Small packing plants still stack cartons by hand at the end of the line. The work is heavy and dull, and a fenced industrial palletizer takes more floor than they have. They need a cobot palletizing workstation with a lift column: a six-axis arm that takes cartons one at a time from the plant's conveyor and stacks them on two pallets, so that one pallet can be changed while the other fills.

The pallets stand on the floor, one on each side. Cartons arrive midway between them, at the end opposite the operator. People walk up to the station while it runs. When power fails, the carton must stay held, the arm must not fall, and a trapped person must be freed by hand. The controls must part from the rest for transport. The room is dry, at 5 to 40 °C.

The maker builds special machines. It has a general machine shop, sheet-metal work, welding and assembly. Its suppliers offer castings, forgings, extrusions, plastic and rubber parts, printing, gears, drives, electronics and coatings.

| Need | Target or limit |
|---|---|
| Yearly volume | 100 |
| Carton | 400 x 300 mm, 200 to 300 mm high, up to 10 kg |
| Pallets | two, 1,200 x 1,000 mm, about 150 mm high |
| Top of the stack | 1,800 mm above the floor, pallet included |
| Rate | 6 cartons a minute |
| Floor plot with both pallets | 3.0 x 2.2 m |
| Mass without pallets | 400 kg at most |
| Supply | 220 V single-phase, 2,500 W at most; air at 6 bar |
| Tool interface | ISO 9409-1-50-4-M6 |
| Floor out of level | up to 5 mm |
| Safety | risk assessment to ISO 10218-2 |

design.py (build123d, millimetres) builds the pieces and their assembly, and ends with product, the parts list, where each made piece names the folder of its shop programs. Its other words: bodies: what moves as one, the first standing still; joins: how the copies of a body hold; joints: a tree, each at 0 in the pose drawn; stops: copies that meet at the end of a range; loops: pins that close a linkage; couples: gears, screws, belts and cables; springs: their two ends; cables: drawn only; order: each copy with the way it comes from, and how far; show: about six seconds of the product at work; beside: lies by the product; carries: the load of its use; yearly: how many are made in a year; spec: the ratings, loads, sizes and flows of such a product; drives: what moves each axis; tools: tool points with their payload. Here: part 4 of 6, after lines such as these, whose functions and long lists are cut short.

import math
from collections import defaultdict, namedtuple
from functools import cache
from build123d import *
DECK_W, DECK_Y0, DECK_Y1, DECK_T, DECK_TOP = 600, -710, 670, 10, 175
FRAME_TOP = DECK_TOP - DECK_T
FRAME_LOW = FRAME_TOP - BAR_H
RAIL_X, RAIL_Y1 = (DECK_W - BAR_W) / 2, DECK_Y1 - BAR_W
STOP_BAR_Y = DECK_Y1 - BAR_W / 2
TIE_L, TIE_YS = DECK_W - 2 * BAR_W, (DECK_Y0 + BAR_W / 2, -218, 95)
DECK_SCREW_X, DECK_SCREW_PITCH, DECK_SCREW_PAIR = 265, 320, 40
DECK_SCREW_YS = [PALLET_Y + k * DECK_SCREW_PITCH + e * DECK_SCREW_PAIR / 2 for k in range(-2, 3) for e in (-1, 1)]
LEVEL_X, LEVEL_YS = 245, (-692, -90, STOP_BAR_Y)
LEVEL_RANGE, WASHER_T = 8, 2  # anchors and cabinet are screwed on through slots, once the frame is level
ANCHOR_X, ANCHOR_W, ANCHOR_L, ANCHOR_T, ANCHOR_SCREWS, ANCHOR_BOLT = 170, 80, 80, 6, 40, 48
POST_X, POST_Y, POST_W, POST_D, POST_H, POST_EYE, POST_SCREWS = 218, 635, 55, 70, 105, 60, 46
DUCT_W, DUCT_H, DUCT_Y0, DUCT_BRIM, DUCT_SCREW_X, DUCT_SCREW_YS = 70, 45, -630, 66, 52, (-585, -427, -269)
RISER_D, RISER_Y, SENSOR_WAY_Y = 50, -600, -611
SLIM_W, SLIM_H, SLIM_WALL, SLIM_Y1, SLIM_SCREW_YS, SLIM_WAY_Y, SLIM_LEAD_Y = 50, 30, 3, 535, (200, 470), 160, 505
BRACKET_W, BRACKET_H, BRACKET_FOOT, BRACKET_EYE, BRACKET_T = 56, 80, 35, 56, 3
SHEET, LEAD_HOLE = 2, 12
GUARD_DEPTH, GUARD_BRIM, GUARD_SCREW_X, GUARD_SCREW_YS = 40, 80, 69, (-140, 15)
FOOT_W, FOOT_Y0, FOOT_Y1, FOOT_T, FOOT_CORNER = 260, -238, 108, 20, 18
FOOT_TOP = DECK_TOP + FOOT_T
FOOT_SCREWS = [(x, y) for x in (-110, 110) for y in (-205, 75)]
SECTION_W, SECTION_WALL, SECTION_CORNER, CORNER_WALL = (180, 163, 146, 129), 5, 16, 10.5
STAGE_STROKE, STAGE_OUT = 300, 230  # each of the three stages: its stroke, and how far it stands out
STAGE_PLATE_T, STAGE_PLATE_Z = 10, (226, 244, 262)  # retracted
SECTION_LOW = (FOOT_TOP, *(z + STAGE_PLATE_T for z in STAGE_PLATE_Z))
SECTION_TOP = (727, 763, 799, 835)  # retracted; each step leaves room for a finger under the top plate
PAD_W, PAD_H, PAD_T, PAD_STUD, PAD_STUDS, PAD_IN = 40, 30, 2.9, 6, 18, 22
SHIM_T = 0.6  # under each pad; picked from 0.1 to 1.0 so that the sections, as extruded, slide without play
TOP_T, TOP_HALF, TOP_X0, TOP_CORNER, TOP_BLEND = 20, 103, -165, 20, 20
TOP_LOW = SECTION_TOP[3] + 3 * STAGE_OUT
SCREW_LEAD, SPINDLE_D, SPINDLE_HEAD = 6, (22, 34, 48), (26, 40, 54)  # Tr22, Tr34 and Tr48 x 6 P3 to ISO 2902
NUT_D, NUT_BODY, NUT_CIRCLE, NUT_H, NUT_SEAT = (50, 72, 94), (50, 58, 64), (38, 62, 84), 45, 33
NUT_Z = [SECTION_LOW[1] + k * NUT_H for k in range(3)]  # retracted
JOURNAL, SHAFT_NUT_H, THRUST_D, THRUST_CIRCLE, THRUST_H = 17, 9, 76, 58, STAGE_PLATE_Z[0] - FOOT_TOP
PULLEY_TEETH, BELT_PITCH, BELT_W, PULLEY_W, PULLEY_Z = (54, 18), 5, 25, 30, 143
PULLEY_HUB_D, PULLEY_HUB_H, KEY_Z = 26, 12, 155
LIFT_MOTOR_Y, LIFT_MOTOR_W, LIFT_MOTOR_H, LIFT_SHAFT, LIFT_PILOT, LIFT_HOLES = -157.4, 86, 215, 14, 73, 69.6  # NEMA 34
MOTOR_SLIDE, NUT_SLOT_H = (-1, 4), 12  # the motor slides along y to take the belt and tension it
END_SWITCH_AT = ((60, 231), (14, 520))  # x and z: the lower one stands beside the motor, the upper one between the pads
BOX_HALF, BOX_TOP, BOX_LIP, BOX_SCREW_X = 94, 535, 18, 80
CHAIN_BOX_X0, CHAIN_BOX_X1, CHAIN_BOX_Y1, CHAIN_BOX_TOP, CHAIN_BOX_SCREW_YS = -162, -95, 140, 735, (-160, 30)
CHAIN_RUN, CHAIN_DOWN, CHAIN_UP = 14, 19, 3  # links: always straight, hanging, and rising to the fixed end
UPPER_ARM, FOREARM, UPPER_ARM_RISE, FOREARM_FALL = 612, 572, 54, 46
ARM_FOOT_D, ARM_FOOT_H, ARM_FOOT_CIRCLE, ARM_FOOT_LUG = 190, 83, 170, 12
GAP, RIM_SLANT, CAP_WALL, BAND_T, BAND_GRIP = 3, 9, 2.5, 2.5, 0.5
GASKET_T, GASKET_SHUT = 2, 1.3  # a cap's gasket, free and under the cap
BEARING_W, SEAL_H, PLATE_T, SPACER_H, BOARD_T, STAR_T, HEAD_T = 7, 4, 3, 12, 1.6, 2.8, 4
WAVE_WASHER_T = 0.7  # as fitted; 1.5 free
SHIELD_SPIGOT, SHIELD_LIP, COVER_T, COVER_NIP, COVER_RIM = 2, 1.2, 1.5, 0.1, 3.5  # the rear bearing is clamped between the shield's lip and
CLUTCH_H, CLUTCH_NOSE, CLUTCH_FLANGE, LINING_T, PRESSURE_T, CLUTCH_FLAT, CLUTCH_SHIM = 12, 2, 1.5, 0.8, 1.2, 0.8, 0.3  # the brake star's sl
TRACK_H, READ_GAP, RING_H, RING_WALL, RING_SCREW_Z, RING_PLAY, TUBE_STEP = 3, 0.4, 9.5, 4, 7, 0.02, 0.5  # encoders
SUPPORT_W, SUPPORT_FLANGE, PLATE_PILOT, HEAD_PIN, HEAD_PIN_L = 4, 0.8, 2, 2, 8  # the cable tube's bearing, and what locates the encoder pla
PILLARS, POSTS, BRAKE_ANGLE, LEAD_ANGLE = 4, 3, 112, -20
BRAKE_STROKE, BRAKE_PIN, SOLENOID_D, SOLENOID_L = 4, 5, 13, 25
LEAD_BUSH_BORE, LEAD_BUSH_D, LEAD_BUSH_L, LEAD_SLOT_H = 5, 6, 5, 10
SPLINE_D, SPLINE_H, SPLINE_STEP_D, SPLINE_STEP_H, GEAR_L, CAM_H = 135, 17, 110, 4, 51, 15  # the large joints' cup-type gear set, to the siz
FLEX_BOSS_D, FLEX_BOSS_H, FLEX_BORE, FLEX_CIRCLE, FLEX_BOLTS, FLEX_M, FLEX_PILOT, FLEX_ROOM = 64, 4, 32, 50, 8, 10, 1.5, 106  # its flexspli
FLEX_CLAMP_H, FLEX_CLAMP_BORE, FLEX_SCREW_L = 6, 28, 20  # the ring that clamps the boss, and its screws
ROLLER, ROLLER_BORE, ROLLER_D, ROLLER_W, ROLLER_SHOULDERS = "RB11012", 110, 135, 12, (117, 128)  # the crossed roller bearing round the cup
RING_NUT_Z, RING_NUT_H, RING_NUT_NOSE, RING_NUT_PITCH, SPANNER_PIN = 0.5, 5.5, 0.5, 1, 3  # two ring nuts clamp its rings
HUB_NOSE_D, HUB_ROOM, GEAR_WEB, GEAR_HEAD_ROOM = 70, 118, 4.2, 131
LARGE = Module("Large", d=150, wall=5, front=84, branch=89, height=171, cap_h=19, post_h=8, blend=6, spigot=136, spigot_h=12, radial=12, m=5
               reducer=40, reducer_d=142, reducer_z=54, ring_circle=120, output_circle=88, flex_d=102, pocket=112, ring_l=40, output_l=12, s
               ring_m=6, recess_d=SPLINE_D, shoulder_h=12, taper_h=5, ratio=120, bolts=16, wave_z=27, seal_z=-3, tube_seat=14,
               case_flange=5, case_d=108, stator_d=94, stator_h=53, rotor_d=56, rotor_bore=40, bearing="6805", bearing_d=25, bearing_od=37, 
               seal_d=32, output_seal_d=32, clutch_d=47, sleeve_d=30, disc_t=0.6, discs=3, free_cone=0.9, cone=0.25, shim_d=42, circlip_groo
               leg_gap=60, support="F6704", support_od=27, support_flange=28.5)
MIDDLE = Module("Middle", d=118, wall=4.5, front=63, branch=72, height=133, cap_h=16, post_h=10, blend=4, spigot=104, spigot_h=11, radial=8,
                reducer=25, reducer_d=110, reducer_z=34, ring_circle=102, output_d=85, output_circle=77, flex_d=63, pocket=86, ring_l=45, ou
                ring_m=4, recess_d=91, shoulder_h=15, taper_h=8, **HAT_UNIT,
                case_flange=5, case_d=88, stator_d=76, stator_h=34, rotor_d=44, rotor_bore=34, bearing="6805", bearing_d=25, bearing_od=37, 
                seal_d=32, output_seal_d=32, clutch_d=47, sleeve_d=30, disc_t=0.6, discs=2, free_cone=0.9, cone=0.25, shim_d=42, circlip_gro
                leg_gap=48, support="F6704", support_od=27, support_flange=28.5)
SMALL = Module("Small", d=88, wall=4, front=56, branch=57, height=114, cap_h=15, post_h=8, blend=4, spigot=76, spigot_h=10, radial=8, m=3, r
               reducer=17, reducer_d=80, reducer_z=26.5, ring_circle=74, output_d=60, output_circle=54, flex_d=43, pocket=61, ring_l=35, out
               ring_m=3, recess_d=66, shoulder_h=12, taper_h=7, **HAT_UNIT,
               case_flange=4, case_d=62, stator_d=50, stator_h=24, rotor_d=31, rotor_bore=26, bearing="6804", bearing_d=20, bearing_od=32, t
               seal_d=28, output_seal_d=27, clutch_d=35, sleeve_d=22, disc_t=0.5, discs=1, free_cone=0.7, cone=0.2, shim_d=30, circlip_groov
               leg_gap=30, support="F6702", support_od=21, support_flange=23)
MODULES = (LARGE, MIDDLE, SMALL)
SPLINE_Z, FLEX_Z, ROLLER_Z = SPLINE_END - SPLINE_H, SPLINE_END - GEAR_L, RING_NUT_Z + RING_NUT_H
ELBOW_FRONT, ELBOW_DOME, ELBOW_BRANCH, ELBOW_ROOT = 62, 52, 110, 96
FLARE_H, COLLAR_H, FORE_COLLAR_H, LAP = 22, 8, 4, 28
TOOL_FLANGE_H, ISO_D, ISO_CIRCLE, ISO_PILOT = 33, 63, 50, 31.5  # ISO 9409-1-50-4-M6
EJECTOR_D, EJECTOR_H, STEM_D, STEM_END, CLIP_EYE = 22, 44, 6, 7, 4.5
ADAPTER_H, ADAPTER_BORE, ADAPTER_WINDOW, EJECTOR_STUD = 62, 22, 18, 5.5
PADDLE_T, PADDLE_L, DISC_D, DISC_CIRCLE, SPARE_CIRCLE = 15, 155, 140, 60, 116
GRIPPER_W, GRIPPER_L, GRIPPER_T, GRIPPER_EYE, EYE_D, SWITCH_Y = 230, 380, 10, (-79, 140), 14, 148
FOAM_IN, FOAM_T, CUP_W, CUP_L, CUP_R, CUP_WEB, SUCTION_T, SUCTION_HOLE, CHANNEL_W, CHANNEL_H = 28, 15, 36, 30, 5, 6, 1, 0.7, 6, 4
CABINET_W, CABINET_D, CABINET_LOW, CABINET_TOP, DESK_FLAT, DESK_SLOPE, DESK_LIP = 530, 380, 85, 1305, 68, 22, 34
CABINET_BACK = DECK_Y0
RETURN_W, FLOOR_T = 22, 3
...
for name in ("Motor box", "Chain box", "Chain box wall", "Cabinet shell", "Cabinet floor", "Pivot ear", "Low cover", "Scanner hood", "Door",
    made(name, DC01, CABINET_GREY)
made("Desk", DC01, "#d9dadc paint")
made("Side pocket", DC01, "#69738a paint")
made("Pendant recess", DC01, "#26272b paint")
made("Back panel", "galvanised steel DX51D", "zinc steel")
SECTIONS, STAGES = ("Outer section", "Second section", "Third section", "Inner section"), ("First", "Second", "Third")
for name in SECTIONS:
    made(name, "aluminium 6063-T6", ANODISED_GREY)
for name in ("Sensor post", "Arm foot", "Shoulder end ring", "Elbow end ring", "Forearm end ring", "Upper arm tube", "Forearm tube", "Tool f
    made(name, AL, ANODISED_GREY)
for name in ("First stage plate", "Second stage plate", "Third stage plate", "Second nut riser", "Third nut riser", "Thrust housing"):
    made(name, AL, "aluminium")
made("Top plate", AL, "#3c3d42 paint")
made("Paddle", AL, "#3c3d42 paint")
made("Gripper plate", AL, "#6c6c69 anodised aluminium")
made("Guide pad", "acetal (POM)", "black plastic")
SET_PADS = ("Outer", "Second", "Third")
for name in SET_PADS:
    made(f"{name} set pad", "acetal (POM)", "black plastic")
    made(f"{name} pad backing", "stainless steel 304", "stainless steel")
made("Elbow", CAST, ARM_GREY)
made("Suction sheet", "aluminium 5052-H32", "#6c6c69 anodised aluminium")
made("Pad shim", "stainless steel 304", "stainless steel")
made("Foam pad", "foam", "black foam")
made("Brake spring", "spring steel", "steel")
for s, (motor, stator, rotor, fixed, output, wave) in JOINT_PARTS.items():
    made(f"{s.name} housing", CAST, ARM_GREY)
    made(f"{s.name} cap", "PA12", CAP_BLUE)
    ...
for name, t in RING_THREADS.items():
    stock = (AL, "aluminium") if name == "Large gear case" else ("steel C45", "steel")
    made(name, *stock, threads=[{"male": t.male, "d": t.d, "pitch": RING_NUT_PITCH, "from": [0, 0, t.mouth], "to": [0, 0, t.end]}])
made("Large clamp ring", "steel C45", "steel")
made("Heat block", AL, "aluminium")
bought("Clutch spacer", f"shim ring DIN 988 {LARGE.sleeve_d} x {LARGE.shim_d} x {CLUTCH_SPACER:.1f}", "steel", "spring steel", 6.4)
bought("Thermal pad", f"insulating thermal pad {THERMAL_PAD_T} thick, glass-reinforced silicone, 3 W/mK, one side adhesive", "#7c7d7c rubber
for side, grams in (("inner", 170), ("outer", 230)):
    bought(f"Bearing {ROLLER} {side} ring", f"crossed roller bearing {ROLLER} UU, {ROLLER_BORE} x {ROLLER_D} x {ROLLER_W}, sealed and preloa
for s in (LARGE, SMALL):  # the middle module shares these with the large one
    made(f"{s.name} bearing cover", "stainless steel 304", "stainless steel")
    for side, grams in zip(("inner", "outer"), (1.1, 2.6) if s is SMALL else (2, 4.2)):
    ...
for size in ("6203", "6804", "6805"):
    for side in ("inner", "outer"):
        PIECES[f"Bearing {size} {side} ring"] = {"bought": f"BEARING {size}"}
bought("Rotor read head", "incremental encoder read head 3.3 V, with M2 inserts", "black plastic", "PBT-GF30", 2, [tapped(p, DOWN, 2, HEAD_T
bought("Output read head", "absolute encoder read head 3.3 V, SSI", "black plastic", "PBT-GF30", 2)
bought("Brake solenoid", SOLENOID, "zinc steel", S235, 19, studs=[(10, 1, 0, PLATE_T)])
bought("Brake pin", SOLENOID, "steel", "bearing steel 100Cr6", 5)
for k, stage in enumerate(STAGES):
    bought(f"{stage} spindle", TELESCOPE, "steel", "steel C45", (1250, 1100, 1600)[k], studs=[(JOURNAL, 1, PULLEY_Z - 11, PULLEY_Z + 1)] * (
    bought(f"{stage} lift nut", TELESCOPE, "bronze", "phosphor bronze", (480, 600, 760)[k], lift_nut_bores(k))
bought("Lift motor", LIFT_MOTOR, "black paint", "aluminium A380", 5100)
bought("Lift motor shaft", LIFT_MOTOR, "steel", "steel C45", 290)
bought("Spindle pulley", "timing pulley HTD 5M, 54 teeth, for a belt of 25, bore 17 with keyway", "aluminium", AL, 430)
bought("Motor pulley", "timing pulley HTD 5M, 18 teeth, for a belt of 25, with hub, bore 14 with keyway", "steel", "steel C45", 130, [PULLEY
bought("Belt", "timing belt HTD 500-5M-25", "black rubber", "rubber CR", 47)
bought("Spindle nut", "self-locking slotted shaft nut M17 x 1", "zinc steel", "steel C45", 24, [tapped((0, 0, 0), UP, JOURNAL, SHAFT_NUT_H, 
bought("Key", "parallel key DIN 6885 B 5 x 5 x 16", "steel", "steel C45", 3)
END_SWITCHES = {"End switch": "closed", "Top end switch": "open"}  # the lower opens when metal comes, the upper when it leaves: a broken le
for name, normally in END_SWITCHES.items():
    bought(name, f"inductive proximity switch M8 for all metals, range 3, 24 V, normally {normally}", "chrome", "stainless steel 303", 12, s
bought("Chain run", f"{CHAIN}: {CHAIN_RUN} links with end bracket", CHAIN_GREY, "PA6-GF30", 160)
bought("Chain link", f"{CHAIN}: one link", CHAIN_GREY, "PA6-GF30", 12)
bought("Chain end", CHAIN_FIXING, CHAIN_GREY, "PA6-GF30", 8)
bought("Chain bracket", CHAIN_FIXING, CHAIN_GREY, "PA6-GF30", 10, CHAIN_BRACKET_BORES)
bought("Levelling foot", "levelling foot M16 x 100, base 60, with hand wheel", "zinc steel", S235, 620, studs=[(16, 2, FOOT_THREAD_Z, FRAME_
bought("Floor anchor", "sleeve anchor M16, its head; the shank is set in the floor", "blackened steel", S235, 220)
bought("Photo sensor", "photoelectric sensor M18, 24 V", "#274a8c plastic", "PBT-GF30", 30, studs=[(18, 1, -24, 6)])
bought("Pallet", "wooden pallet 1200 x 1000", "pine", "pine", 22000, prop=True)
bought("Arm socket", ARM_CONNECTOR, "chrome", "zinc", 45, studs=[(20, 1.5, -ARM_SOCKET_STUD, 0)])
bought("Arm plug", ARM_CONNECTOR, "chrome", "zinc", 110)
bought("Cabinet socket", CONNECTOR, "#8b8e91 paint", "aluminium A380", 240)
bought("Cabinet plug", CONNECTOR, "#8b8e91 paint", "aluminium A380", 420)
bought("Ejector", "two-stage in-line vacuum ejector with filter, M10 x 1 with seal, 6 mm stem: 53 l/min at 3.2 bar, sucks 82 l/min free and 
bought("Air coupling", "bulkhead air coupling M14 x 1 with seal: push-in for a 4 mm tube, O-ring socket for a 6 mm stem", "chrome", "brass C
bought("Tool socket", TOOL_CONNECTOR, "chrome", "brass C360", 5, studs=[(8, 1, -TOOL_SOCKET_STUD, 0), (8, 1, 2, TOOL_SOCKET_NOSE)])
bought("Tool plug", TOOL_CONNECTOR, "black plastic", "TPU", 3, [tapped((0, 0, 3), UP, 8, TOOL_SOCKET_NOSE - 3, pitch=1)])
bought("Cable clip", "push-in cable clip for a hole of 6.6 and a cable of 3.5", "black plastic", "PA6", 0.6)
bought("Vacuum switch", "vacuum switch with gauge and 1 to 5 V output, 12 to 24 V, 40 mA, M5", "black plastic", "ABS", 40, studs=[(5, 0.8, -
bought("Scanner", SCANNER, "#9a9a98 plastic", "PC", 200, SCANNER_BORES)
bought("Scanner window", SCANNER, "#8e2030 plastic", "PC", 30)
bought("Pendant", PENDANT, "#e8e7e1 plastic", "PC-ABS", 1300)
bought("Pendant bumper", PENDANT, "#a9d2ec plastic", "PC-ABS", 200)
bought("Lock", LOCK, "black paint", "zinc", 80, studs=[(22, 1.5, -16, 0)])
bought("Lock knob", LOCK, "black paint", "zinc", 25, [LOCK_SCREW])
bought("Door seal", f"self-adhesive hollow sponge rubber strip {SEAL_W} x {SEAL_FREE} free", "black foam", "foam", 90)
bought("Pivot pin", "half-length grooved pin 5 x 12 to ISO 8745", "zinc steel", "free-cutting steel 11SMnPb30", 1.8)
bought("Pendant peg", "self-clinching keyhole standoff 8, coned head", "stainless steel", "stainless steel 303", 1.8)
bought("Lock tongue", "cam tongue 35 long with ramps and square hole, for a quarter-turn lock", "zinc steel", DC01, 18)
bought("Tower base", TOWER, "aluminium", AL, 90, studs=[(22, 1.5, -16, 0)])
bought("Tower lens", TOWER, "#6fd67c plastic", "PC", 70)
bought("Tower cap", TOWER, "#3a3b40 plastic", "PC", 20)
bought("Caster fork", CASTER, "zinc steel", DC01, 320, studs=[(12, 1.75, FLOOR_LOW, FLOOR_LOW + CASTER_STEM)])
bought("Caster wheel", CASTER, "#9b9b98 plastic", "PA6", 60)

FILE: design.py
bought("Touchscreen", "touchscreen panel 12 inch, 24 V 12 W", "#eeeeee plastic", "PC-ABS", 1400, SCREEN_BORES)
bought("Stop guard", "guard collar for a 22 mm emergency stop", "#c4b52c plastic", "PA6", 30)
bought("Stop button", "emergency stop button 22 mm, two normally closed contacts 24 V", "#c0281e plastic", "PA6", 70, studs=[(22, 1.5, -14, 0)])
bought("Start button", "lit push button 22 mm, green 24 V", "#12e020 plastic", "PC", 60, studs=[(22, 1.5, -14, 0)])
bought("Main switch", "rotary main switch 2-pole 230 V 25 A", "#c0281e plastic", "PA6 V0", 130, studs=[(22, 1.5, -14, 0)])
bought("Blind grommet", "blind grommet 20", "black rubber", "rubber EPDM", 3)
for name, hole, wall in (("Duct grommet", LEAD_HOLE, SLIM_WALL), ("Door grommet", LEAD_HOLE, SHEET)):
    bought(name, f"open grommet {hole} for a wall of {wall}", "black rubber", "rubber EPDM", 1)
bought("Toothed washer", "toothed lock washer DIN 6798 A 6.4", "zinc steel", "spring steel", 0.4)
bought("Lead bush", f"insulating bush {LEAD_BUSH_BORE} x {LEAD_BUSH_D} x {LEAD_BUSH_L}", "white plastic", "PA6", 0.15)
bought("Fan", "fan 92 x 25, 24 V 3 W", "black plastic", "PBT-GF30", 100, FAN_BORES)
bought("Top-hat rail", f"DIN rail 35 x 7.5, {DIN_L} long", "zinc steel", DC01, 135)
bought("Regulator", REGULATOR.bought, "aluminium", "aluminium A380", REGULATOR.grams, unit_bores(REGULATOR))
for name, u in {**PANEL_UNITS, **RAIL_UNITS}.items():
    bought(name, u.bought, "#b9bcc0 plastic", "PC-ABS V0", u.grams, unit_bores(u) * (name in PANEL_UNITS))
bought("Panel nut", "lock nut M22 x 1.5", "black plastic", "PA6-GF30", 3, [tapped((0, 0, 0), UP, 22, 5, pitch=1.5)])
bought("Sensor nut", "lock nut M18 x 1", "black plastic", "PA6-GF30", 2, [tapped((0, 0, 0), UP, 18, 4, pitch=1)])
for height in (SPACER_H, *(s.post_h for s in MODULES)):
    bought(f"Spacer M3x{height}", f"hexagon spacer M3 x {height}, male-female", "brass", "brass C360", round(height / 5), [tapped((0, 0, height), DOWN, 3, 6.5)], [(3, 0.5, -6, 0)])
bought("Spacer M6x20", "hexagon spacer M6 x 20, tapped through", "zinc steel", "free-cutting steel 11SMnPb30", 9, [tapped((0, 0, 0), UP, 6, PANEL_STAND)])
for name, standard in {"Gland": "GLAND M16", "Gland nut": "ISO4035 M16x1.5", "Switch nut": "ISO4035 M8x1", "Nut M16": "ISO4032 M16", "Nut M12": "ISO4032 M12", "Nut M6": "ISO4032 M6", "Earth nut": "ISO4032 M6", "Stud M6x10": "STUD M6x10",
                       "Dowel 2x8": "ISO2338 2x8", "Dowel 3x8": "ISO2338 3x8", "Dowel 4x6": "ISO2338 4x6", "E-clip": "DIN6799 4", "Dowel 8x20": "ISO2338 8x20", "Dowel 6x14": "ISO2338 6x14", "Pivot washer": "NYLON M5", "Washer M10": "ISO7089 M10", "Clinch nut": "CLINCH M4"}.items():
    PIECES[name] = {"bought": standard}
SLEEVES = {"Pulley sleeve": FOOT_TOP - PULLEY_Z - PULLEY_W, "Bearing spacer": THRUST_H - 25}  # lengths; the spindle's nut clamps through both
SLEEVE_BORE, SLEEVE_D = JOURNAL + 0.1, 23
for name in SLEEVES:
    made(name, "free-cutting steel 11SMnPb30", "steel")

# ================================================================ where each copy stands, what it moves with, and when it goes in
# Every screw, nut and stud of the lift, the arm, the gripper, the casters and the lock goes in with medium thread locker, which also seals the plugs.
PLACES, BODIES, JOINS, ORDER = defaultdict(list), defaultdict(list, base=[]), [], []
JOINTS, COUPLES, LOOPS, STOPS, DRIVES, SPRINGS, CABLES = [], [], [], [], [], [], []
X, Y = Vector(1, 0, 0), Vector(0, 1, 0)
SCREW_WORDS = {"ISO4762": "Cap screw", "ISO7380": "Button screw", "ISO10642": "Countersunk screw", "ISO4026": "Set screw"}


def copy(name, at=Location(), body="base"):
    PLACES[name].append(at)
    BODIES[body].append(f"{name}-{len(PLACES[name])}")
    return BODIES[body][-1]


def join(a, b, how):
    JOINS.append([a, b, how])


class Steps(list):
    """The steps that build one group on the bench; its directions are those of the frame at."""

    def __init__(self, name=None, at=Location(), body="base"):
        self.name, self.at, self.body = name, at, body

    def step(self, copies, direction=UP, travel=60, **words):
        self.append({"put": copies, **({"from": [round(v, 6) for v in way(self.at, direction).normalized()], "travel": travel} if self and not words else words)})
        return copies

    def put(self, name, at=Location(), direction=UP, travel=60, body=None, **words):
        return self.step([copy(name, self.at * at, body or self.body)], direction, travel, **words)[0]

    def put_all(self, name, places, direction=UP, travel=60, body=None):
        return self.step([copy(name, self.at * at, body or self.body) for at in places], direction, travel)

    def unit(self, parts, direction=UP, travel=60):
        """Parts that come as one: (name, place, body)."""
        return self.step([copy(name, self.at * at, body or self.body) for name, at, body in parts], direction, travel)

    def screws(self, standard, m, length, points, head=UP, body=None, **words):
        name = f"{SCREW_WORDS[standard]} M{m}x{length}"
        PIECES[name] = {"bought": f"{standard} M{m}x{length}", **words}
        sunk = Vector(head).normalized() * SUNK * (standard == "ISO10642")
        return self.put_all(name, [frame(Vector(p) - sunk, head) for p in points], head, length + 5, body)

    def bearing(self, size, at, direction, travel, inner_body, outer_body=None):
        return self.unit([(f"Bearing {size} outer ring", at, outer_body), (f"Bearing {size} inner ring", at, inner_body)], direction, travel)

    def round_corners(self, *moves):
        """The last step comes in by these further moves."""
        step = self[-1]
        step["path"] = [list(Vector(step.pop("from")) * step.pop("travel")), *moves]

    def bring(self, group, direction=UP, travel=60):
        ORDER.append({"group": group.name, "steps": group})
        self.step([f"@{group.name}"], direction, travel)


def at_z(points, z):
    return [(p[0], p[1], z) for p in points]


def hinge(name, on, moves, at, **words):
    JOINTS.append({"name": name, "type": "hinge", "on": on, "moves": moves, "at": list(at.position), "axis": list(way(at)), **words})


# ---------------------------------------------------------------- base
BRACKET_SENSOR = frame((0, BRACKET_T + 8, BRACKET_EYE), Y)


def bracket_sensor(group, at):
    """A bracket, and its sensor between two nuts."""
    eye = at * BRACKET_SENSOR
    group.put("Sensor bracket", at, way(at))
    group.screws("ISO7380", 5, 12, [(at * Pos(p)).position for p in BRACKET_SCREWS], way(at))
    group.put("Photo sensor", eye, way(eye), 40)
    group.put("Sensor nut", eye * Pos(0, 0, -8), way(eye), 20)
    group.put("Sensor nut", eye * Pos(0, 0, -12 - BRACKET_T), -way(eye), 20)


station = Steps()
weldment = Steps("frame")
stop_bar = weldment.put("Stop bar", Pos(0, STOP_BAR_Y, FRAME_LOW))
rails = [weldment.put("Rail", at) for at in (Pos(RAIL_X, 0, FRAME_LOW), Pos(-RAIL_X, 0, FRAME_TOP) * Rot(0, 180, 0))]
ties = [weldment.put(name, Pos(0, y, FRAME_LOW)) for name, y in zip(("Cabinet tie", "Motor tie", "Column tie"), TIE_YS)]
for rail in rails:
    for other in (stop_bar, *ties):
        join(rail, other, "weld")  # MAG, ground flush on top
weldment.put_all("Nut M16", [Pos(x, y, FRAME_LOW - 14.8) for x in both(LEVEL_X) for y in LEVEL_YS], DOWN, 20)
weldment.put_all("Levelling foot", [Pos(x, y, 0) for x in both(LEVEL_X) for y in LEVEL_YS], DOWN, 60)
for at in PALLET_BRACKETS:
    bracket_sensor(weldment, at)
station.bring(weldment)
for x in both(ANCHOR_X):
    station.put("Anchor bracket", Pos(x, DECK_Y1, 0), Y)
    station.put_all("Washer M10", [frame((x + e, DECK_Y1 + ANCHOR_T, DOCK_Z), Y) for e in both(ANCHOR_SCREWS / 2)], Y, 10)
    station.screws("ISO4762", 10, 20, [(x + e, DECK_Y1 + ANCHOR_T + WASHER_T, DOCK_Z) for e in both(ANCHOR_SCREWS / 2)], Y)
station.put_all("Floor anchor", [Pos(x, DECK_Y1 + ANCHOR_BOLT, 0) for x in both(ANCHOR_X)], UP, 30)  # set in the floor; only their heads are drawn

deck = Steps("deck")
deck.put("Deck", Pos(0, 0, FRAME_TOP))
for x in both(POST_X):
    deck.put("Sensor post", Pos(x, POST_Y, DECK_TOP))
    deck.screws("ISO10642", 6, 20, at_z(post_screws(x), FRAME_TOP), DOWN)
    for name in ("Photo sensor", "Sensor nut"):
        deck.put(name, frame((x, POST_Y - POST_D / 2, DECK_TOP + POST_EYE), -Y), -Y, 30)
deck.put("Slim duct", Pos(0, 0, DECK_TOP))
deck.screws("ISO4762", 5, 14, [(0, y, FRAME_TOP) for y in SLIM_SCREW_YS], DOWN)
deck.put("Duct grommet", Pos(0, SLIM_LEAD_Y, DECK_TOP + SLIM_H), UP, 10)
bracket_sensor(deck, CARTON_BRACKET)
deck.put("Belt guard", Pos(0, 0, FRAME_TOP), DOWN)

deck.screws("ISO7380", 5, 10, [(x, y, FRAME_TOP - SHEET) for x in both(GUARD_SCREW_X) for y in GUARD_SCREW_YS], DOWN)
station.bring(deck)
station.screws("ISO4762", 20, 40, [(x, y, DECK_TOP) for x in both(DECK_SCREW_X) for y in DECK_SCREW_YS], finish="zinc steel")

# ---------------------------------------------------------------- lift column: the sections are hung on the screw from the innermost outward
column = Steps("column")
STAGE_BODIES = ("base", "stage 1", "stage 2", "stage 3")
rise = [Pos(0, 0, k * STAGE_OUT) for k in range(4)]
column.unit([part for k, stage in enumerate(STAGES) for part in ((f"{stage} spindle", rise[k], f"spindle {k + 1}"), (f"{stage} lift nut", rise[k + 1] * Pos(0, 0, NUT_Z[k]), STAGE_BODIES[k + 1]))])
for k in (3, 2, 1, 0):
    tube = Steps(SECTIONS[k].lower(), rise[k] * Pos(0, 0, SECTION_LOW[k]), STAGE_BODIES[k])
    section = tube.put(SECTIONS[k])
    for at in pad_places(k, False) * (k > 0):
        tube.put("Pad shim", at * Pos(0, 0, -SHIM_T), -way(at), 10)
        join(tube.put("Guide pad", at * Pos(0, 0, -SHIM_T), -way(at), 10), section, "press")
    for at in pad_places(k, True) * (k < 3):  # in at the rim, and outward onto the wall
        for name in ("pad backing", "set pad"):
            pad = tube.put(f"{SET_PADS[k]} {name}", at * Pos(0, 0, -SHIM_T), -way(at), 10)
            tube.round_corners([0, 0, PAD_IN + PAD_H])
        join(pad, section, "press")
    if k == 0:
        column.bring(tube, UP, TOP_LOW - FOOT_TOP)
        break
    column.at, column.body, low = rise[k], STAGE_BODIES[k], STAGE_PLATE_Z[k - 1]
    if k > 1:
        column.put(f"{STAGES[k - 1]} nut riser", Pos(0, 0, SECTION_LOW[k]), DOWN, k * STAGE_OUT + 250)
    column.put(f"{STAGES[k - 1]} stage plate", Pos(0, 0, low), DOWN, k * STAGE_OUT + 200)
    column.screws("ISO4762" if k > 1 else "ISO10642", 5, (20, 45, 75)[k - 1], circle_of(4, NUT_CIRCLE[k - 1], low), DOWN)
    column.bring(tube, UP, (4 - k) * STAGE_OUT + 300)
    column.screws("ISO4762", 6, 25, at_z(corner_screws(k, False), low), DOWN)
column.at, column.body = Location(), "base"
foot = Steps("column foot")
foot.put("Thrust housing", Pos(0, 0, FOOT_TOP))
foot.bearing("6203", Pos(0, 0, FOOT_TOP), DOWN, 20, "spindle 1")
foot.put("Bearing spacer", Pos(0, 0, FOOT_TOP + 12), UP, 25, "spindle 1")
foot.bearing("6203", Pos(0, 0, STAGE_PLATE_Z[0] - 13), UP, 20, "spindle 1")
foot.put("Column foot", Pos(0, 0, DECK_TOP), DOWN)
foot.screws("ISO4762", 6, 25, at_z([b.at for b in THRUST_BORES], DECK_TOP + 7), DOWN)
column.bring(foot, DOWN, 100)
column.screws("ISO4762", 6, 30, at_z(corner_screws(0, True), DECK_TOP + 7), DOWN)
motor_at = Pos(0, LIFT_MOTOR_Y, 0)
for switch, (x, z) in zip(END_SWITCHES, END_SWITCH_AT):
    for name in (switch, "Switch nut"):
        column.put(name, frame((x, -SECTION_W[0] / 2, z), -Y), -Y, 25)
servo = Steps("lift motor", motor_at, "lift rotor")
lift_motor = servo.unit([("Lift motor", Pos(0, 0, FOOT_TOP), "base"), ("Lift motor shaft", Pos(0, 0, FOOT_TOP), None)])
servo.put("Key", Pos(LIFT_SHAFT / 2, 0, KEY_Z), X, 10)
motor_pulley = servo.put("Motor pulley", Pos(0, 0, PULLEY_Z), DOWN)
servo.screws("ISO4026", 4, 6, [Vector(PULLEY_SET_SCREW.at) + Vector(0, 0, PULLEY_Z)], -X)
column.bring(servo)
column.put_all("Nut M6", [frame(p, DOWN, Y) for p in at_z(MOTOR_SCREWS, DECK_TOP + NUT_SLOT_H)], DOWN, 20)
column.screws("ISO4762", 6, 25, at_z(MOTOR_SCREWS, FOOT_TOP + 10))
column.put("Pulley sleeve", Pos(0, 0, PULLEY_Z + PULLEY_W), DOWN, body="spindle 1")
column.put("Key", Pos(JOURNAL / 2, 0, KEY_Z), X, 10, "spindle 1")
pulleys = [column.put("Spindle pulley", Pos(0, 0, PULLEY_Z), DOWN, body="spindle 1"), motor_pulley]
column.put("Spindle nut", Pos(0, 0, PULLEY_Z - SHAFT_NUT_H), DOWN, 20, "spindle 1")
belt = column.put("Belt", Pos(0, 0, PULLEY_Z + (PULLEY_W - BELT_W) / 2), in_place="wound")  # endless; slipped on from below with the motor slid in
station.bring(column)
station.screws("ISO10642", 12, 60, at_z(FOOT_SCREWS, FOOT_TOP))
station.put("Motor box", Location(), -Y, 200)
station.screws("ISO7380", 5, 10, [(x, FOOT_Y0 - SHEET, DECK_TOP + FOOT_T / 2) for x in both(BOX_SCREW_X)], -Y)
station.screws("ISO7380", 4, 6, [(x, -SECTION_W[0] / 2 - SHEET, z) for x, z in LIP_SCREWS], -Y)
chain_box = Steps("chain box")
join(chain_box.put("Chain box"), chain_box.put("Chain box wall", Location(), X), "weld")  # TIG
station.bring(chain_box, -X)
station.screws("ISO7380", 6, 12, [(CHAIN_BOX_SCREW_X, y, FOOT_TOP + SHEET) for y in CHAIN_BOX_SCREW_YS])
station.round_corners([0, 0, CHAIN_BOX_TOP - FOOT_TOP])
CHAIN_BODIES = ["stage 3", *(f"chain {k}" for k in range(1, len(CHAIN_LINKS) - CHAIN_RUN + 1))]
station.unit([("Chain bracket", CHAIN_END, None), ("Chain end", CHAIN_END, CHAIN_BODIES[-1])], UP, 100)
station.screws("ISO7380", 4, 8, [(CHAIN_BOX_X0, *p) for p in CHAIN_END_SCREWS], -X)
duct = Steps("duct")
join(duct.put("Deck duct", Pos(0, 0, DECK_TOP)), duct.put("Riser", Pos(0, RISER_Y, DECK_TOP + DUCT_H)), "weld")  # TIG
station.bring(duct)
station.screws("ISO4762", 16, 20, [(x, y, DECK_TOP + SHEET) for x in both(DUCT_SCREW_X) for y in DUCT_SCREW_YS], finish="zinc steel")
station.body = "stage 3"
station.put("Top plate", Pos(0, 0, TOP_LOW))
ARM_Z = TOP_LOW + TOP_T
station.screws("ISO4762", 6, 30, at_z(corner_screws(3, True), ARM_Z - 7))
station.put("Chain run", Location(), -X)
station.screws("ISO4762", 5, 16, at_z(CHAIN_SCREWS, TOP_LOW - 5), DOWN)
for k, at in enumerate(CHAIN_LINKS[CHAIN_RUN:], 1):
    if at is not CHAIN_END:
        station.put("Chain link", at, body=CHAIN_BODIES[k], in_place="opened")
    bent = round(way(at).get_angle(way(CHAIN_LINKS[CHAIN_RUN + k - 2])))
    hinge(CHAIN_BODIES[k], CHAIN_BODIES[k - 1], CHAIN_BODIES[k], frame(at.position, X), range=[-60 - bent, 60 - bent], limp=True)  # their weight keeps the loop hanging in the box
LOOPS += [{"between": [CHAIN_BODIES[-1], "base"], "at": list((CHAIN_END * at).position), "axis": list(Y)} for at in CHAIN_STUDS]
for pin in station.put_all("Dowel 8x20", [Pos(p[0], p[1], ARM_Z - 12) for p in ARM_PINS], UP, 20):
    join(pin, "Top plate-1", "press")  # m6 in H7, onto the hole's floor
station.put("Arm foot", Pos(0, 0, ARM_Z))
station.screws("ISO4762", 8, 30, at_z(ARM_BOLTS, ARM_Z + ARM_FOOT_LUG))
arm_socket = Pos(0, 0, ARM_Z) * ARM_SOCKET
station.unit([(name, arm_socket, None) for name in ("Arm socket", "Arm plug")], way(arm_socket), 25)

for k, stage in enumerate(STAGES):
    slide, spindle, nut = ("lift", "lift stage 2", "lift stage 3")[k], f"{stage} spindle-1", f"{stage} lift nut-1"
    JOINTS.append({"name": slide, "type": "slide", "on": STAGE_BODIES[k], "moves": STAGE_BODIES[k + 1], "at": [0, 0, SECTION_TOP[k] + k * STAGE_OUT], "axis": UP, "range": [-STAGE_OUT, STAGE_STROKE - STAGE_OUT]})
    hinge(f"spindle {k + 1}", STAGE_BODIES[k], f"spindle {k + 1}", rise[k] * Pos(0, 0, NUT_Z[0]))
    STOPS += [{"joint": slide, "at": STAGE_STROKE - STAGE_OUT, "between": [nut, spindle]},
              {"joint": slide, "at": -STAGE_OUT, "between": [nut, f"{STAGES[k - 1]} lift nut-1"] if k else ["First stage plate-1", "Thrust housing-1"]}]
    if k == 0:
        COUPLES.append({"follows": "spindle 1", "drive": slide, "ratio": -360 / SCREW_LEAD, "between": [spindle, nut], "unit": True})
    else:
        COUPLES.append({"follows": f"spindle {k + 1}", "drive": f"spindle {k}", "ratio": 1, "between": [spindle, f"{STAGES[k - 1]} spindle-1"], "unit": True})
        COUPLES.append({"follows": slide, "drive": f"spindle {k + 1}", "ratio": -SCREW_LEAD / 360, "between": [nut, spindle], "unit": True})
hinge("lift rotor", "base", "lift rotor", motor_at * Pos(0, 0, FOOT_TOP))
COUPLES.append({"follows": "lift rotor", "drive": "spindle 1", "between": pulleys[::-1], "belt": belt})
# The first stage moves a third of the top's way, so that these are 1500 N, 2750 N and 100 mm/s at the arm's foot
# At 1000 rpm 1500 N ask 4.2 Nm of the motor, which is 290 N in the belt; the drive ends at 8 Nm. The lift moves once a layer, under a tenth of the time
DRIVES.append({"joint": "lift", "by": lift_motor, "rated": 3 * 1500, "peak": 3 * 2750, "speed": 33, "brake": True})

# ---------------------------------------------------------------- arm
SHOULDER_Z = ARM_Z + ARM_FOOT_H + GAP + LARGE.front
UPPER_Y = -(LARGE.branch + GAP + LARGE.front)
FORE_Y = UPPER_Y + MIDDLE.front + GAP + ELBOW_FRONT
WRIST_STEP = SMALL.front + GAP + SMALL.branch
UPPER_WAY, FORE_WAY = Vector(-1, 0, 0).rotate(Axis.Y, UPPER_ARM_RISE), Vector(-1, 0, 0).rotate(Axis.Y, -FOREARM_FALL)
SHOULDER = Vector(0, UPPER_Y, SHOULDER_Z)
ELBOW = SHOULDER + UPPER_WAY * UPPER_ARM
WRIST = ELBOW + Y * (FORE_Y - UPPER_Y) + FORE_WAY * FOREARM


def module_frame(s, crossing, toward_cap, branch):
    return frame(crossing - Vector(toward_cap) * s.front, toward_cap, branch)


def branch_socket(s, at):
    return at * branch_frame(s.front, s.branch)


J1 = module_frame(LARGE, Vector(0, 0, SHOULDER_Z), UP, -Y)
J2 = module_frame(LARGE, SHOULDER, -Y, UPPER_WAY)
J3 = module_frame(MIDDLE, ELBOW, -Y, -UPPER_WAY)
J4 = module_frame(SMALL, WRIST, Y, -FORE_WAY)
J5 = module_frame(SMALL, WRIST - Y * WRIST_STEP, X, Y)
J6 = module_frame(SMALL, WRIST - (X + Y) * WRIST_STEP, UP, X)
ELBOW_AT = frame(J3.position + Y * GAP, Y, FORE_WAY)
TOOL = Pos(J6.position) * Pos(0, 0, -GAP - TOOL_FLANGE_H)
ELBOW_BEND = UPPER_ARM_RISE + FOREARM_FALL

# name, module, place, the socket that takes its output, the housing's body, the output's body, range, rated and peak torque, speed
AXES = [
    ("J1", LARGE, J1, Pos(0, 0, ARM_Z + ARM_FOOT_H), "shoulder", "stage 3", [-360, 360], 375, 450, 120),
    ("J2", LARGE, J2, branch_socket(LARGE, J1), "upper arm", "shoulder", [-360, 360], 375, 450, 120),
    ("J3", MIDDLE, J3, ELBOW_AT * ELBOW_SOCKET, "upper arm", "forearm", [-165 - ELBOW_BEND, 165 - ELBOW_BEND], 140, 200, 180),
    ("J4", SMALL, J4, branch_socket(SMALL, J5), "forearm", "wrist 1", [-360, 360], 40, 56, 180),
    ("J5", SMALL, J5, branch_socket(SMALL, J6), "wrist 1", "wrist 2", [-360, 360], 40, 56, 180),
    ("J6", SMALL, J6, TOOL * Pos(0, 0, TOOL_FLANGE_H), "wrist 2", "tool", [-360, 360], 40, 56, 180),
]


def hat_gear(s, module, motor, out, output, rotor):
    """A complete reducer goes onto the motor and with it into the housing; the output flange follows. Returns the reducer's parts and the cable tube."""
    size, shared = s.name, "Small" if s is SMALL else "Large"
    reducer = motor.unit([(f"{size} reducer ring", Location(), None), (f"{size} reducer output", out, output), (f"{size} wave generator", Location(), rotor)], DOWN, s.reducer_z + 2)
    module.bring(motor, DOWN, s.plate_z + 5)
    module.screws("ISO4762", s.ring_m, s.ring_l, ring_screws(s, s.m + 1), DOWN)
    flange_group = Steps(f"{module.name} output", module.at * out, output)
    output_flange, tube = flange_group.put(f"{size} output flange"), flange_group.put(f"{size} cable tube", Location(), UP, 20)
    join(output_flange, tube, "press")
    join(flange_group.put(f"{shared} output seal", frame((0, 0, s.seal_z + SEAL_H), DOWN), UP, s.tube_end), output_flange, "press")
    module.bring(flange_group, DOWN, s.tube_end + 20)
    module.screws("ISO4762", s.m, s.output_l, [(out * Pos(b.at) * Pos(0, 0, -WEB)).position for b in reducer_output_bores(s)], DOWN, output)
    return reducer, tube


def cup_gear(s, module, motor, out, output, rotor):
    """Motor, circular spline and gear case are screwed into the housing, with flange sealant between them. The hub brings bearing and flexspline: the cup enters the spline's teeth
    while it is still round, and is eased over the wave generator as the rotor is turned. Returns the gear's parts and the cable tube."""
    wave = motor.put("Large wave generator", Location(), DOWN, s.reducer_z, rotor)
    module.bring(motor, DOWN, s.plate_z + 5)
    spline = module.put("Large reducer ring", Location(), DOWN, s.reducer_z + 5)
    module.put("Large gear case", Location(), DOWN, s.reducer_z + 5)
    module.screws("ISO4762", s.ring_m, s.ring_l, ring_screws(s, SPLINE_Z - GEAR_WEB), DOWN)
    group = Steps(f"{module.name} output", module.at * out, output)
    hub = group.put("Large output hub")
    join(group.put("Large output seal", frame((0, 0, s.seal_z + SEAL_H), DOWN), UP, 30), hub, "press")
    join(group.bearing(ROLLER, Pos(0, 0, ROLLER_Z), UP, 25, output, module.body)[1], hub, "press")
    group.put("Large inner ring nut", Pos(0, 0, ROLLER_END), UP, 10)
    flexspline = group.put("Large reducer output", Location(), UP, 30)
    group.put("Large clamp ring", Pos(0, 0, FLEX_Z + FLEX_BOSS_H), UP, GEAR_L)
    group.screws("ISO4762", FLEX_M, FLEX_SCREW_L, [(x, y, z + FLEX_CLAMP_H) for x, y, z in FLEX_SCREWS])
    tube = group.put("Large cable tube", Location(), UP, 70)
    join(hub, tube, "press")
    module.bring(group, DOWN, s.tube_end + 20)
    module.put("Large outer ring nut", Pos(0, 0, RING_NUT_Z), DOWN, 25)
    module.put("Large output flange", out, DOWN, 20, output)
    module.screws("ISO4762", s.m, s.output_l, [(out * Pos(p)).position for p in HUB_SCREWS], DOWN, output)
    return [spline, flexspline, wave], tube


def joint_module(name, s, at, socket, link, output, travel, rated, peak, speed):
    """One joint on the bench: motor cartridge, reducer, housing, output, encoders, brake, driver and cap."""
    size, shared, rotor = s.name, "Small" if s is SMALL else "Large", f"{name} rotor"
    out = at.inverse() * socket * Pos(0, 0, GAP)
    shaft = Steps(f"{name} shaft", at, rotor)
    rotor_shaft = shaft.put(f"{size} rotor shaft")
    front = shaft.bearing(s.bearing, Pos(0, 0, s.bearing_z), DOWN, s.bearing_z + BEARING_W, rotor, link)  # pressed on by its inner ring; its outer ring later slides into the case
    magnets = shaft.put(f"{size} rotor", Location(), UP, 100)
    motor = Steps(f"{name} motor", at, link)
    case = motor.put(f"{size} motor case")
    join(motor.put("Dowel 3x8", Pos(case_dowel(s, s.reducer_z)), UP, 15), case, "press")
    join(motor.put(f"{shared} shaft seal", Pos(0, 0, s.nose_z + 1), UP, 80), case, "press")
    motor.put(f"{shared} wave washer", Pos(0, 0, s.bearing_z - WAVE_WASHER_T), UP, 80)
    motor.bring(shaft, UP, 100)
    stator = motor.put(f"{size} stator", Location(), UP, 100)  # after the shaft, over a centring sleeve: the small stator's bore is no wider than the bearing
    shield = motor.put(f"{size} end shield", Location(), UP, 30)
    motor.screws("ISO4762", 3, 10, shield_screws(s, s.floor_z))
    join(motor.put("Lead bush", Pos(polar(s.lead_r, LEAD_ANGLE, s.case_end)), polar(1, LEAD_ANGLE), 10), shield, "glue")  # threaded over the leads, then laid into its notch
    rear = motor.bearing(s.bearing, Pos(0, 0, s.rear_z), UP, 30, rotor)
    motor.put(f"{shared} bearing cover", Pos(0, 0, s.cover_z), UP, 25)
    motor.screws("ISO7380", 3, 6, cover_screws(s, s.cover_z + COVER_T))
    clutch = Steps(f"{name} clutch", at * Pos(0, 0, s.clutch_z), rotor)
    hub = clutch.put(f"{size} clutch hub")
    lining = clutch.put(f"{shared} clutch lining", Pos(0, 0, CLUTCH_FLANGE), UP, 15)
    star = clutch.put(f"{size} brake star", Pos(0, 0, STAR_Z) * Rot(0, 0, BRAKE_ANGLE - 30), UP, 15, f"{name} star")
    clutch.put(f"{shared} clutch lining", Pos(0, 0, STAR_Z + STAR_T), UP, 15)
    clutch.put(f"{shared} pressure plate", Pos(0, 0, PRESSURE_Z), UP, 15)
    for k in range(J1_DISCS if name == "J1" else s.discs):
        clutch.put(f"{shared} disc spring", Pos(0, 0, DISC_Z + k * s.disc_t), UP, 15)
    if name == "J1":
        clutch.put("Clutch spacer", Pos(0, 0, circlip_z(s) - CLUTCH_SHIM - CLUTCH_SPACER), UP, 15)
    clutch.put(f"{shared} clutch shim", Pos(0, 0, circlip_z(s) - CLUTCH_SHIM), UP, 15)
    join(clutch.put(f"{shared} circlip", Pos(0, 0, circlip_z(s)) * Rot(0, 0, 90), UP, 10), hub, "snap")
    motor.bring(clutch, UP, 20)
    rotor_ring = motor.put(f"{shared} rotor encoder ring", Pos(0, 0, s.clutch_z + CLUTCH_H), UP, 20, rotor)
    module = Steps(name, at, link)
    housing = module.put(f"{size} housing")
    reducer, tube = (cup_gear if s is LARGE else hat_gear)(s, module, motor, out, output, rotor)
    plate = Steps(f"{name} encoders", at * Pos(0, 0, s.plate_z), link)
    encoder_plate = plate.put(f"{size} encoder plate")
    for pin in plate.put_all("Dowel 2x8", [Pos(p) for p in head_points(s, HEAD_PIN_AT, (PLATE_T - HEAD_PIN_L) / 2)], UP, 10):
        join(pin, encoder_plate, "press")
    plate.put("Rotor read head", Rot(0, 0, 180) * Pos(s.head_r, 0, -HEAD_T), DOWN, 10)
    plate.put("Output read head", Rot(0, 0, 180) * Pos(s.head_r, 0, PLATE_T), UP, 10)
    plate.screws("ISO4762", 2, 10, head_points(s, HEAD_HOLE, PLATE_T + HEAD_T))
    if s is LARGE:
        heat_block = plate.put("Heat block", Pos(HEAT_X, HEAT_Y, PLATE_T), UP, 15)  # on thermal paste, as the plate is on the shield's legs
        plate.screws("ISO4762", 3, 10, heat_screws(s, HEAT_FEET), DOWN)
        join(plate.put("Thermal pad", Pos(HEAT_X, HEAT_Y, PLATE_T + HEAT_H), UP, 10), heat_block, "glue")  # its adhesive side
    brake = Pos(polar(s.brake_r, BRAKE_ANGLE))
    solenoid = plate.unit([("Brake solenoid", brake, None), ("Brake pin", brake, f"{name} brake")], UP, 15)
    seat = brake * Pos(0, 0, -BRAKE_SPRING["fitted_length"])
    nose, collar = (list((plate.at * place).position) for place in (brake, seat))
    SPRINGS.append({"copy": plate.put("Brake spring", seat, DOWN, 15), "from": [f"{name} brake", collar], "to": [link, nose]})
    join(plate.put("E-clip", seat * Pos(0, 0, -E_CLIP_T) * Rot(0, 0, BRAKE_ANGLE + 180), polar(1, BRAKE_ANGLE), 10, f"{name} brake"), solenoid[1], "snap")
    module.bring(plate, UP, s.height - s.plate_z + 15)
    module.screws("ISO4762", 3, 8, pillar_points(s, s.plate_z + PLATE_T))
    support = module.bearing(s.support, Pos(0, 0, s.plate_z + PLATE_T + SUPPORT_FLANGE - SUPPORT_W), UP, 60, output)
    ring_at = Pos(0, 0, s.ring_z) * Rot(0, 0, 180)  # its set screw is reached over the low side of the rim
    module.put(f"{shared} output encoder ring", ring_at, UP, 60, output)
    module.screws("ISO4026", 3, RING_WALL, [(ring_at * Pos(ring_screw(s).at)).position], way(ring_at, X), output)
    module.put_all(f"Spacer M3x{SPACER_H}", [Pos(p) for p in post_points(s, s.plate_z + PLATE_T)])
    module.put(f"{size} driver board", Pos(0, 0, s.board_z))
    module.put_all(f"Spacer M3x{s.post_h}", [Pos(p) for p in post_points(s, s.board_z + BOARD_T)])
    if s is LARGE:
        module.screws("ISO4762", 3, 8, heat_screws(s, HEAT_CLAMPS, s.board_z + BOARD_T))
    join(module.put(f"{size} cap gasket", Location(rim_plane(s, -GASKET_SHUT))), housing, "glue")  # its adhesive backing
    module.put(f"{size} cap")
    module.screws("ISO4762", 3, 8, post_points(s, cap_seat(s) + 3))
    module.put(f"{size} wear ring", Pos(0, 0, 0.25 - GAP), DOWN, 20, output)
    for part in (front[1], rear[1], hub, reducer[2]):
        join(part, rotor_shaft, "press")
    join(support[1], tube, "press")
    for pair in ((magnets, rotor_shaft), (stator, case), (rotor_ring, rotor_shaft)):
        join(*pair, "glue")  # retaining compound
    inboard, outboard = (output, link) if name in ("J1", "J2") else (link, output)
    hinge(name, inboard, outboard, at, range=travel)
    hinge(rotor, link, rotor, at)
    hinge(f"{name} star", rotor, f"{name} star", clutch.at, holds_by=[lining, star])
    ratio = -s.ratio if s is LARGE else s.ratio  # a flexspline as the output turns against its wave generator, a circular spline with it
    COUPLES.append({"follows": rotor, "drive": name, "ratio": ratio if outboard == output else -ratio, "between": [reducer[2], reducer[outboard == output]], "unit": True})
    JOINTS.append({"name": f"{name} brake", "type": "slide", "on": link, "moves": f"{name} brake", "at": nose, "axis": list(way(at)), "range": [-BRAKE_STROKE, 0], "holds_by": solenoid})
    STOPS.extend({"joint": f"{name} brake", "at": end, "between": solenoid} for end in (-BRAKE_STROKE, 0))
    DRIVES.append({"joint": name, "by": [stator, magnets], "rated": rated, "peak": peak, "speed": speed, "brake": True})
    return module


def couple_on(group, s, socket, body, from_socket=False):
    """Brings a group onto a spigot and socket, sets the radial screws and pulls the flat ring over them."""
    station.at, station.body = socket, body
    station.bring(group, DOWN if from_socket else UP, 30)
    for at in radial_places(s):
        station.screws("ISO10642", s.m, s.radial_l, [at.position], way(at))
    station.put(f"{s.name} flat ring", Pos(0, 0, -s.rebate_h), in_place="opened")  # a closed ring that waits on the housing and is drawn back over the screws


def arm_tube(name, pins, body, near, far, collar=0):
    """A tube bonded onto the pieces at its ends, which its two dowels clock to each other; near is (piece, place, its socket or stub), and of far only piece and place are used."""
    group = Steps(name.lower(), near[2], body)
    first, tube = group.put(near[0], near[2].inverse() * near[1]), group.put(name, Pos(0, 0, collar), UP, 50)
    for end in (first, group.put(far[0], near[2].inverse() * far[1], UP, 40)):
        join(end, tube, "glue")  # epoxy
    for b in moved(pins, Pos(0, 0, collar)):
        join(group.put("Dowel 4x6", frame(b.at, b.along) * Pos(0, 0, 0.1), -Vector(b.along), 10), tube, "glue")
    return group


modules = [joint_module(*axis) for axis in AXES]
sockets = [axis[3] for axis in AXES]
upper_ends = [(name, at, at) for name, at in (("Shoulder end ring", branch_socket(LARGE, J2)), ("Elbow end ring", branch_socket(MIDDLE, J3)))]
fore_ends = ("Elbow", ELBOW_AT, ELBOW_AT * ELBOW_STUB), ("Forearm end ring", branch_socket(SMALL, J4))
tool_flange = Steps("tool flange", TOOL, "tool")
join(tool_flange.put("Tool flange"), tool_flange.put("Dowel 6x14", Pos(ISO_PIN) * Pos(0, 0, -7), DOWN, 15), "press")
tool_flange.put("Air coupling", Location(), DOWN, 20)
tool_flange.put("Tool socket", TOOL_SOCKET, -X, 15)
couple_on(modules[0], LARGE, sockets[0], "stage 3")
couple_on(modules[1], LARGE, sockets[1], "shoulder")
couple_on(arm_tube("Upper arm tube", UPPER_TUBE_PINS, "upper arm", *upper_ends, FLARE_H), LARGE, upper_ends[0][1], "upper arm")
couple_on(modules[2], MIDDLE, upper_ends[1][1], "upper arm", True)
couple_on(arm_tube("Forearm tube", FORE_TUBE_PINS, "forearm", *fore_ends), MIDDLE, sockets[2], "forearm", True)
couple_on(modules[3], SMALL, fore_ends[1][1], "forearm", True)
couple_on(modules[4], SMALL, sockets[3], "wrist 1", True)
couple_on(modules[5], SMALL, sockets[4], "wrist 2", True)
couple_on(tool_flange, SMALL, sockets[5], "tool", True)

# ---------------------------------------------------------------- gripper
PADDLE_Z, FOAM_Z = -ADAPTER_H - PADDLE_T, -GRIPPER_T - SUCTION_T - FOAM_T
gripper = Steps("gripper", TOOL * Pos(-PADDLE_L, 0, PADDLE_Z), "tool")
gripper_plate = gripper.put("Gripper plate", Pos(0, 0, -GRIPPER_T))
suction_sheet = gripper.put("Suction sheet", Pos(0, 0, -GRIPPER_T - SUCTION_T), DOWN)
join(suction_sheet, gripper_plate, "glue")  # epoxy, airtight on rim and ribs
join(gripper.put("Foam pad", Pos(0, 0, FOAM_Z), DOWN), suction_sheet, "glue")  # its adhesive backing
gripper.put("Vacuum switch", Pos(0, SWITCH_Y, 0))
paddle = gripper.put("Paddle", Pos(PADDLE_L, 0, 0))
for pin in gripper.put_all("Dowel 6x14", [Pos(PADDLE_L + x, y, PADDLE_T - 7) for x, y, _ in PADDLE_PINS], UP, 15):
    join(pin, paddle, "press")
join(paddle, gripper_plate, "glue")  # flange sealant round the vacuum groove; the screws carry the load
gripper.screws("ISO4762", 8, 16, at_z(DISC_SCREWS, PADDLE_T - 8.5))
gripper.screws("ISO4026", 10, 10, [(0, 0, PADDLE_T)])
gripper.screws("ISO4026", 10, 10, [(PADDLE_L + ISO_D / 2, 0, PADDLE_T / 2)], X)
gripper.put("Ejector", Pos(PADDLE_L, 0, PADDLE_T))
CLIPS = [frame(p, UP, Vector(SPARE_HOLES[1]) - Vector(SPARE_HOLES[0])) for p in at_z(SPARE_HOLES[:2], PADDLE_T)]
for clip in gripper.put_all("Cable clip", CLIPS, UP, 15):
    join(clip, paddle, "press")
station.at, station.body = TOOL, "tool"
station.put("Tool adapter", Location(), DOWN, 20)
station.bring(gripper, DOWN, ADAPTER_H + STEM_END + 5)
station.screws("ISO4762", 6, 80, at_z(ISO_SCREWS, PADDLE_Z + 6.5), DOWN)
station.put("Tool plug", TOOL_SOCKET, -X, 15)

# ---------------------------------------------------------------- cabinet
cabinet = Steps("cabinet")
shell = cabinet.put("Cabinet shell")
desk = cabinet.put("Desk")
floor = cabinet.put("Cabinet floor", Pos(0, 0, FLOOR_LOW), DOWN)
ear = cabinet.put("Pivot ear", Pos(0, 0, DOOR_TOP + 1), -Y)
for pair in ((desk, shell), (floor, shell), (ear, desk), (cabinet.put("Side pocket", Location(), -X), shell)):
    join(*pair, "weld")  # TIG, stitched
for stud in cabinet.put_all("Stud M6x10", [frame((x, CABINET_BACK, z), -Y) for x, z in (*PANEL_STUDS, EARTH_STUD)], Y, 15):
    join(stud, shell, "press")  # self-clinching
for nut in cabinet.put_all("Clinch nut", [frame((x, CABINET_BACK - SHEET, z), -Y) for x, z in (*COVER_SCREWS, *CONNECTOR_SCREWS)], -Y, 15):
    join(nut, shell, "press")
connector_at = frame((0, CABINET_BACK, CONNECTOR_Z), Y, -X)
cabinet.put("Cabinet socket", connector_at, Y, 20)
cabinet.screws("ISO4762", 4, 10, [(x, CABINET_BACK + CONNECTOR_FLANGE, z) for x, z in CONNECTOR_SCREWS], Y)
earth_at = frame((EARTH_STUD[0], CABINET_BACK - SHEET, EARTH_STUD[1]), -Y)
cabinet.put("Toothed washer", earth_at, -Y, CABINET_D)
cabinet.put("Earth nut", earth_at * Pos(0, 0, TOOTHED_T), -Y, CABINET_D)
OUT, UNDER_LIP = [0, -CABINET_D, 0], [0, 0, -150]  # the way through the door's opening
for x in both(CASTER_X):
    for y in CASTER_YS:
        cabinet.unit([(name, Pos(x, y, 0), None) for name in ("Caster fork", "Caster wheel")], DOWN, 30)  # they swivel and roll until the cabinet is docked
        cabinet.put("Nut M12", Pos(x, y, CABINET_LOW), UP, CASTER_STEM - 2)
        cabinet.round_corners(OUT)
for x in both(SCANNER_X):
    at = frame((x, CABINET_BACK, SCANNER_Z), Y, -X)
    cabinet.put("Scanner hood", at, Y)
    cabinet.unit([(name, at * Pos(0, 0, SHEET), None) for name in ("Scanner", "Scanner window")], Y, 90)
    cabinet.screws("ISO4762", 4, 10, [(x + e, CABINET_BACK - SHEET, SCANNER_Z) for e in SCANNER_SCREWS], -Y)
cabinet.put("Fan", frame((HALF - SHEET, FAN_Y, FAN_Z), X, Y), -X)  # frame and rotor as one
cabinet.put("Fan grille", frame((HALF, FAN_Y, FAN_Z), X, Y), X)
cabinet.screws("ISO7380", 4, 12, [(HALF + SHEET, *p) for p in FAN_SCREWS], X)
cabinet.put("Blind grommet", frame((HALF, GROMMET_Y, GROMMET_Z), X), X, 10)
cabinet.put("Touchscreen", Location(DESK) * Pos(0, -SCREEN_AT, 0), DESK.z_dir)
cabinet.screws("ISO4762", 4, 8, [DESK.from_local_coords((*p, -SHEET)) for p in SCREEN_SCREWS], -DESK.z_dir)
cabinet.round_corners(UNDER_LIP, OUT)


def through_wall(group, parts, at, *moves, nut="Panel nut", nut_h=5, wall=SHEET):
    """A part that goes through a sheet from outside, and its nut."""
    group.unit([(name, at * place, body) for name, place, body in parts], way(at), 60)
    group.put(nut, at * Pos(0, 0, -wall - nut_h), -way(at), 55)
    group.round_corners(*moves)


stop_at = Location(DESK) * Pos(0, -STOP_AT, 0)
cabinet.put("Stop guard", stop_at, DESK.z_dir)
through_wall(cabinet, [("Stop button", Location(), None)], stop_at * Pos(0, 0, 3), UNDER_LIP, OUT, wall=SHEET + 3)
through_wall(cabinet, [("Start button", Location(), None)], Pos(0, TOP_ROW_Y, CABINET_TOP), UNDER_LIP, OUT)
for x in both(TOWER_X):
    through_wall(cabinet, [("Tower base", Location(), None), ("Tower lens", Pos(0, 0, TOWER_BASE_H), None), ("Tower cap", Pos(0, 0, TOWER_H - TOWER_CAP_H), None)], Pos(x, TOP_ROW_Y, CABINET_TOP), UNDER_LIP, OUT)
for z in (MAINS_Z, AIR_Z):
    through_wall(cabinet, [("Gland", Location(), None)], frame((-HALF, INLET_Y, z), -X, Y), OUT, nut="Gland nut", nut_h=8)
cabinet.put("Regulator", frame((SHEET - HALF, INLET_Y + 80, AIR_Z), X, Y), X)
cabinet.screws("ISO7380", 4, 8, [(-HALF, *p) for p in REGULATOR_SCREWS], -X)
cabinet.put_all("Spacer M6x20", [frame((x, CABINET_BACK - SHEET, z), -Y) for x, z in PANEL_STUDS], -Y, 20)
cabinet.round_corners([0, 0, -50], OUT)
panel = Steps("back panel", frame((0, PANEL_FACE, 0), -Y, X))
panel.put("Back panel")
for name, u in PANEL_UNITS.items():
    panel.put(name, Pos(u.x, u.z))
    panel.screws("ISO4762", 4, 8, [(u.x + b.at[0], u.z + b.at[1], -SHEET) for b in unit_bores(u)], DOWN)
din_rails = {z: panel.put("Top-hat rail", Pos(0, z)) for z in DIN_ZS}
panel.screws("ISO7380", 4, 6, [(x, z, 1) for x in DIN_SCREWS for z in DIN_ZS])
for name, u in RAIL_UNITS.items():
    for x in (u.x, twin(u).x)[: 1 + (name in TWINS)]:
        join(panel.put(name, Pos(x, u.z, 4.5), UP, 20), din_rails[u.z], "snap")  # its rail clip
ORDER.append({"group": panel.name, "steps": panel})
cabinet.append({"put": [f"@{panel.name}"], "path": [[0, -30, 0], [0, 0, -80], [0, -400, 0]]})
cabinet.screws("ISO4762", 6, 10, [(x, PANEL_FACE, z) for x, z in PANEL_STUDS], -Y)
cabinet.round_corners([0, 0, -50], OUT)
through_wall(cabinet, [("Main switch", Location(), None)], frame((-HALF, INLET_Y, MAIN_SWITCH_Z), -X, Y), OUT)
station.at, station.body = Location(), "base"
station.bring(cabinet, -Y, 200)
station.put_all("Washer M10", [frame((x, CABINET_BACK - SHEET, DOCK_Z), -Y) for x in both(DOCK_X)], -Y, 40)
station.round_corners([0, 0, POCKET_Z1 + 30 - DOCK_Z], OUT)
station.screws("ISO4762", 10, 20, [(x, CABINET_BACK - SHEET - WASHER_T, DOCK_Z) for x in both(DOCK_X)], -Y)
station.put("Cabinet plug", connector_at, Y, 30)
station.put("Low cover", Location(), Y, LOW_COVER_D + 10)
station.screws("ISO7380", 4, 8, [(x, CABINET_BACK + SHEET, z) for x, z in COVER_SCREWS], Y)

tray_group = Steps("recess", Location(RECESS_BACK), "door")
recess = tray_group.put("Pendant recess", tray_group.at.inverse())
door_earth_at = frame((*DOOR_EARTH_STUD, 0), DOWN)
for stud in (*tray_group.put_all("Pendant peg", [Pos(p) for p in PENDANT_PEGS], DOWN, 20), tray_group.put("Stud M6x10", door_earth_at * Pos(0, 0, -SHEET), UP, 20)):
    join(stud, recess, "press")  # self-clinching: the sheet flows into a groove under the head
tray_group.put("Toothed washer", door_earth_at, DOWN, 20)
tray_group.put("Earth nut", door_earth_at * Pos(0, 0, TOOTHED_T), DOWN, 20)
tray_group.put("Door grommet", Pos(0, PENDANT_WAY_Z, SHEET), UP, 10)
door = Steps("door", body="door")
leaf = door.put("Door")
join(leaf, recess, "weld")  # TIG, stitched
door.bring(tray_group, Y)
join(door.put("Door seal", Location(), Y), leaf, "glue")  # its adhesive backing
through_wall(door, [("Lock", Location(), None), ("Lock knob", Location(), "latch")], LOCK_AT)
door.put("Lock tongue", LOCK_AT, Y, 20, "latch")
door.screws("ISO7380", 5, 10, [(LOCK_AT * Pos(0, 0, TONGUE_Z - TONGUE_T)).position], Y, "latch")
station.put("Pivot washer", Pos(PIVOT_X, PIVOT_Y, CABINET_LOW))
station.bring(door, X, 15)
station.round_corners([0, -80, 0])
join(station.put("Pivot pin", Pos(PIVOT_X, PIVOT_Y, FLOOR_LOW), DOWN, 15), floor, "press")
join(station.put("Pivot pin", frame((PIVOT_X, PIVOT_Y, DOOR_TOP + 1 + FLOOR_T), DOWN)), ear, "press")
station.unit([(name, Location(RECESS_BACK) * Pos(0, 0, SHEET), "door") for name in ("Pendant", "Pendant bumper")], UP, PEG_DROP)
station.round_corners([0, -60, 0])
hinge("door", "base", "door", Pos(PIVOT_X, PIVOT_Y, DOOR_LOW), range=[0, 205], after={"latch": 90}, holds_by=["Lock tongue-1", shell])
hinge("latch", "door", "latch", LOCK_AT, holds_by=["Lock knob-1", "Lock-1"])  # its detents and its two stops, a quarter turn apart, are inside the lock
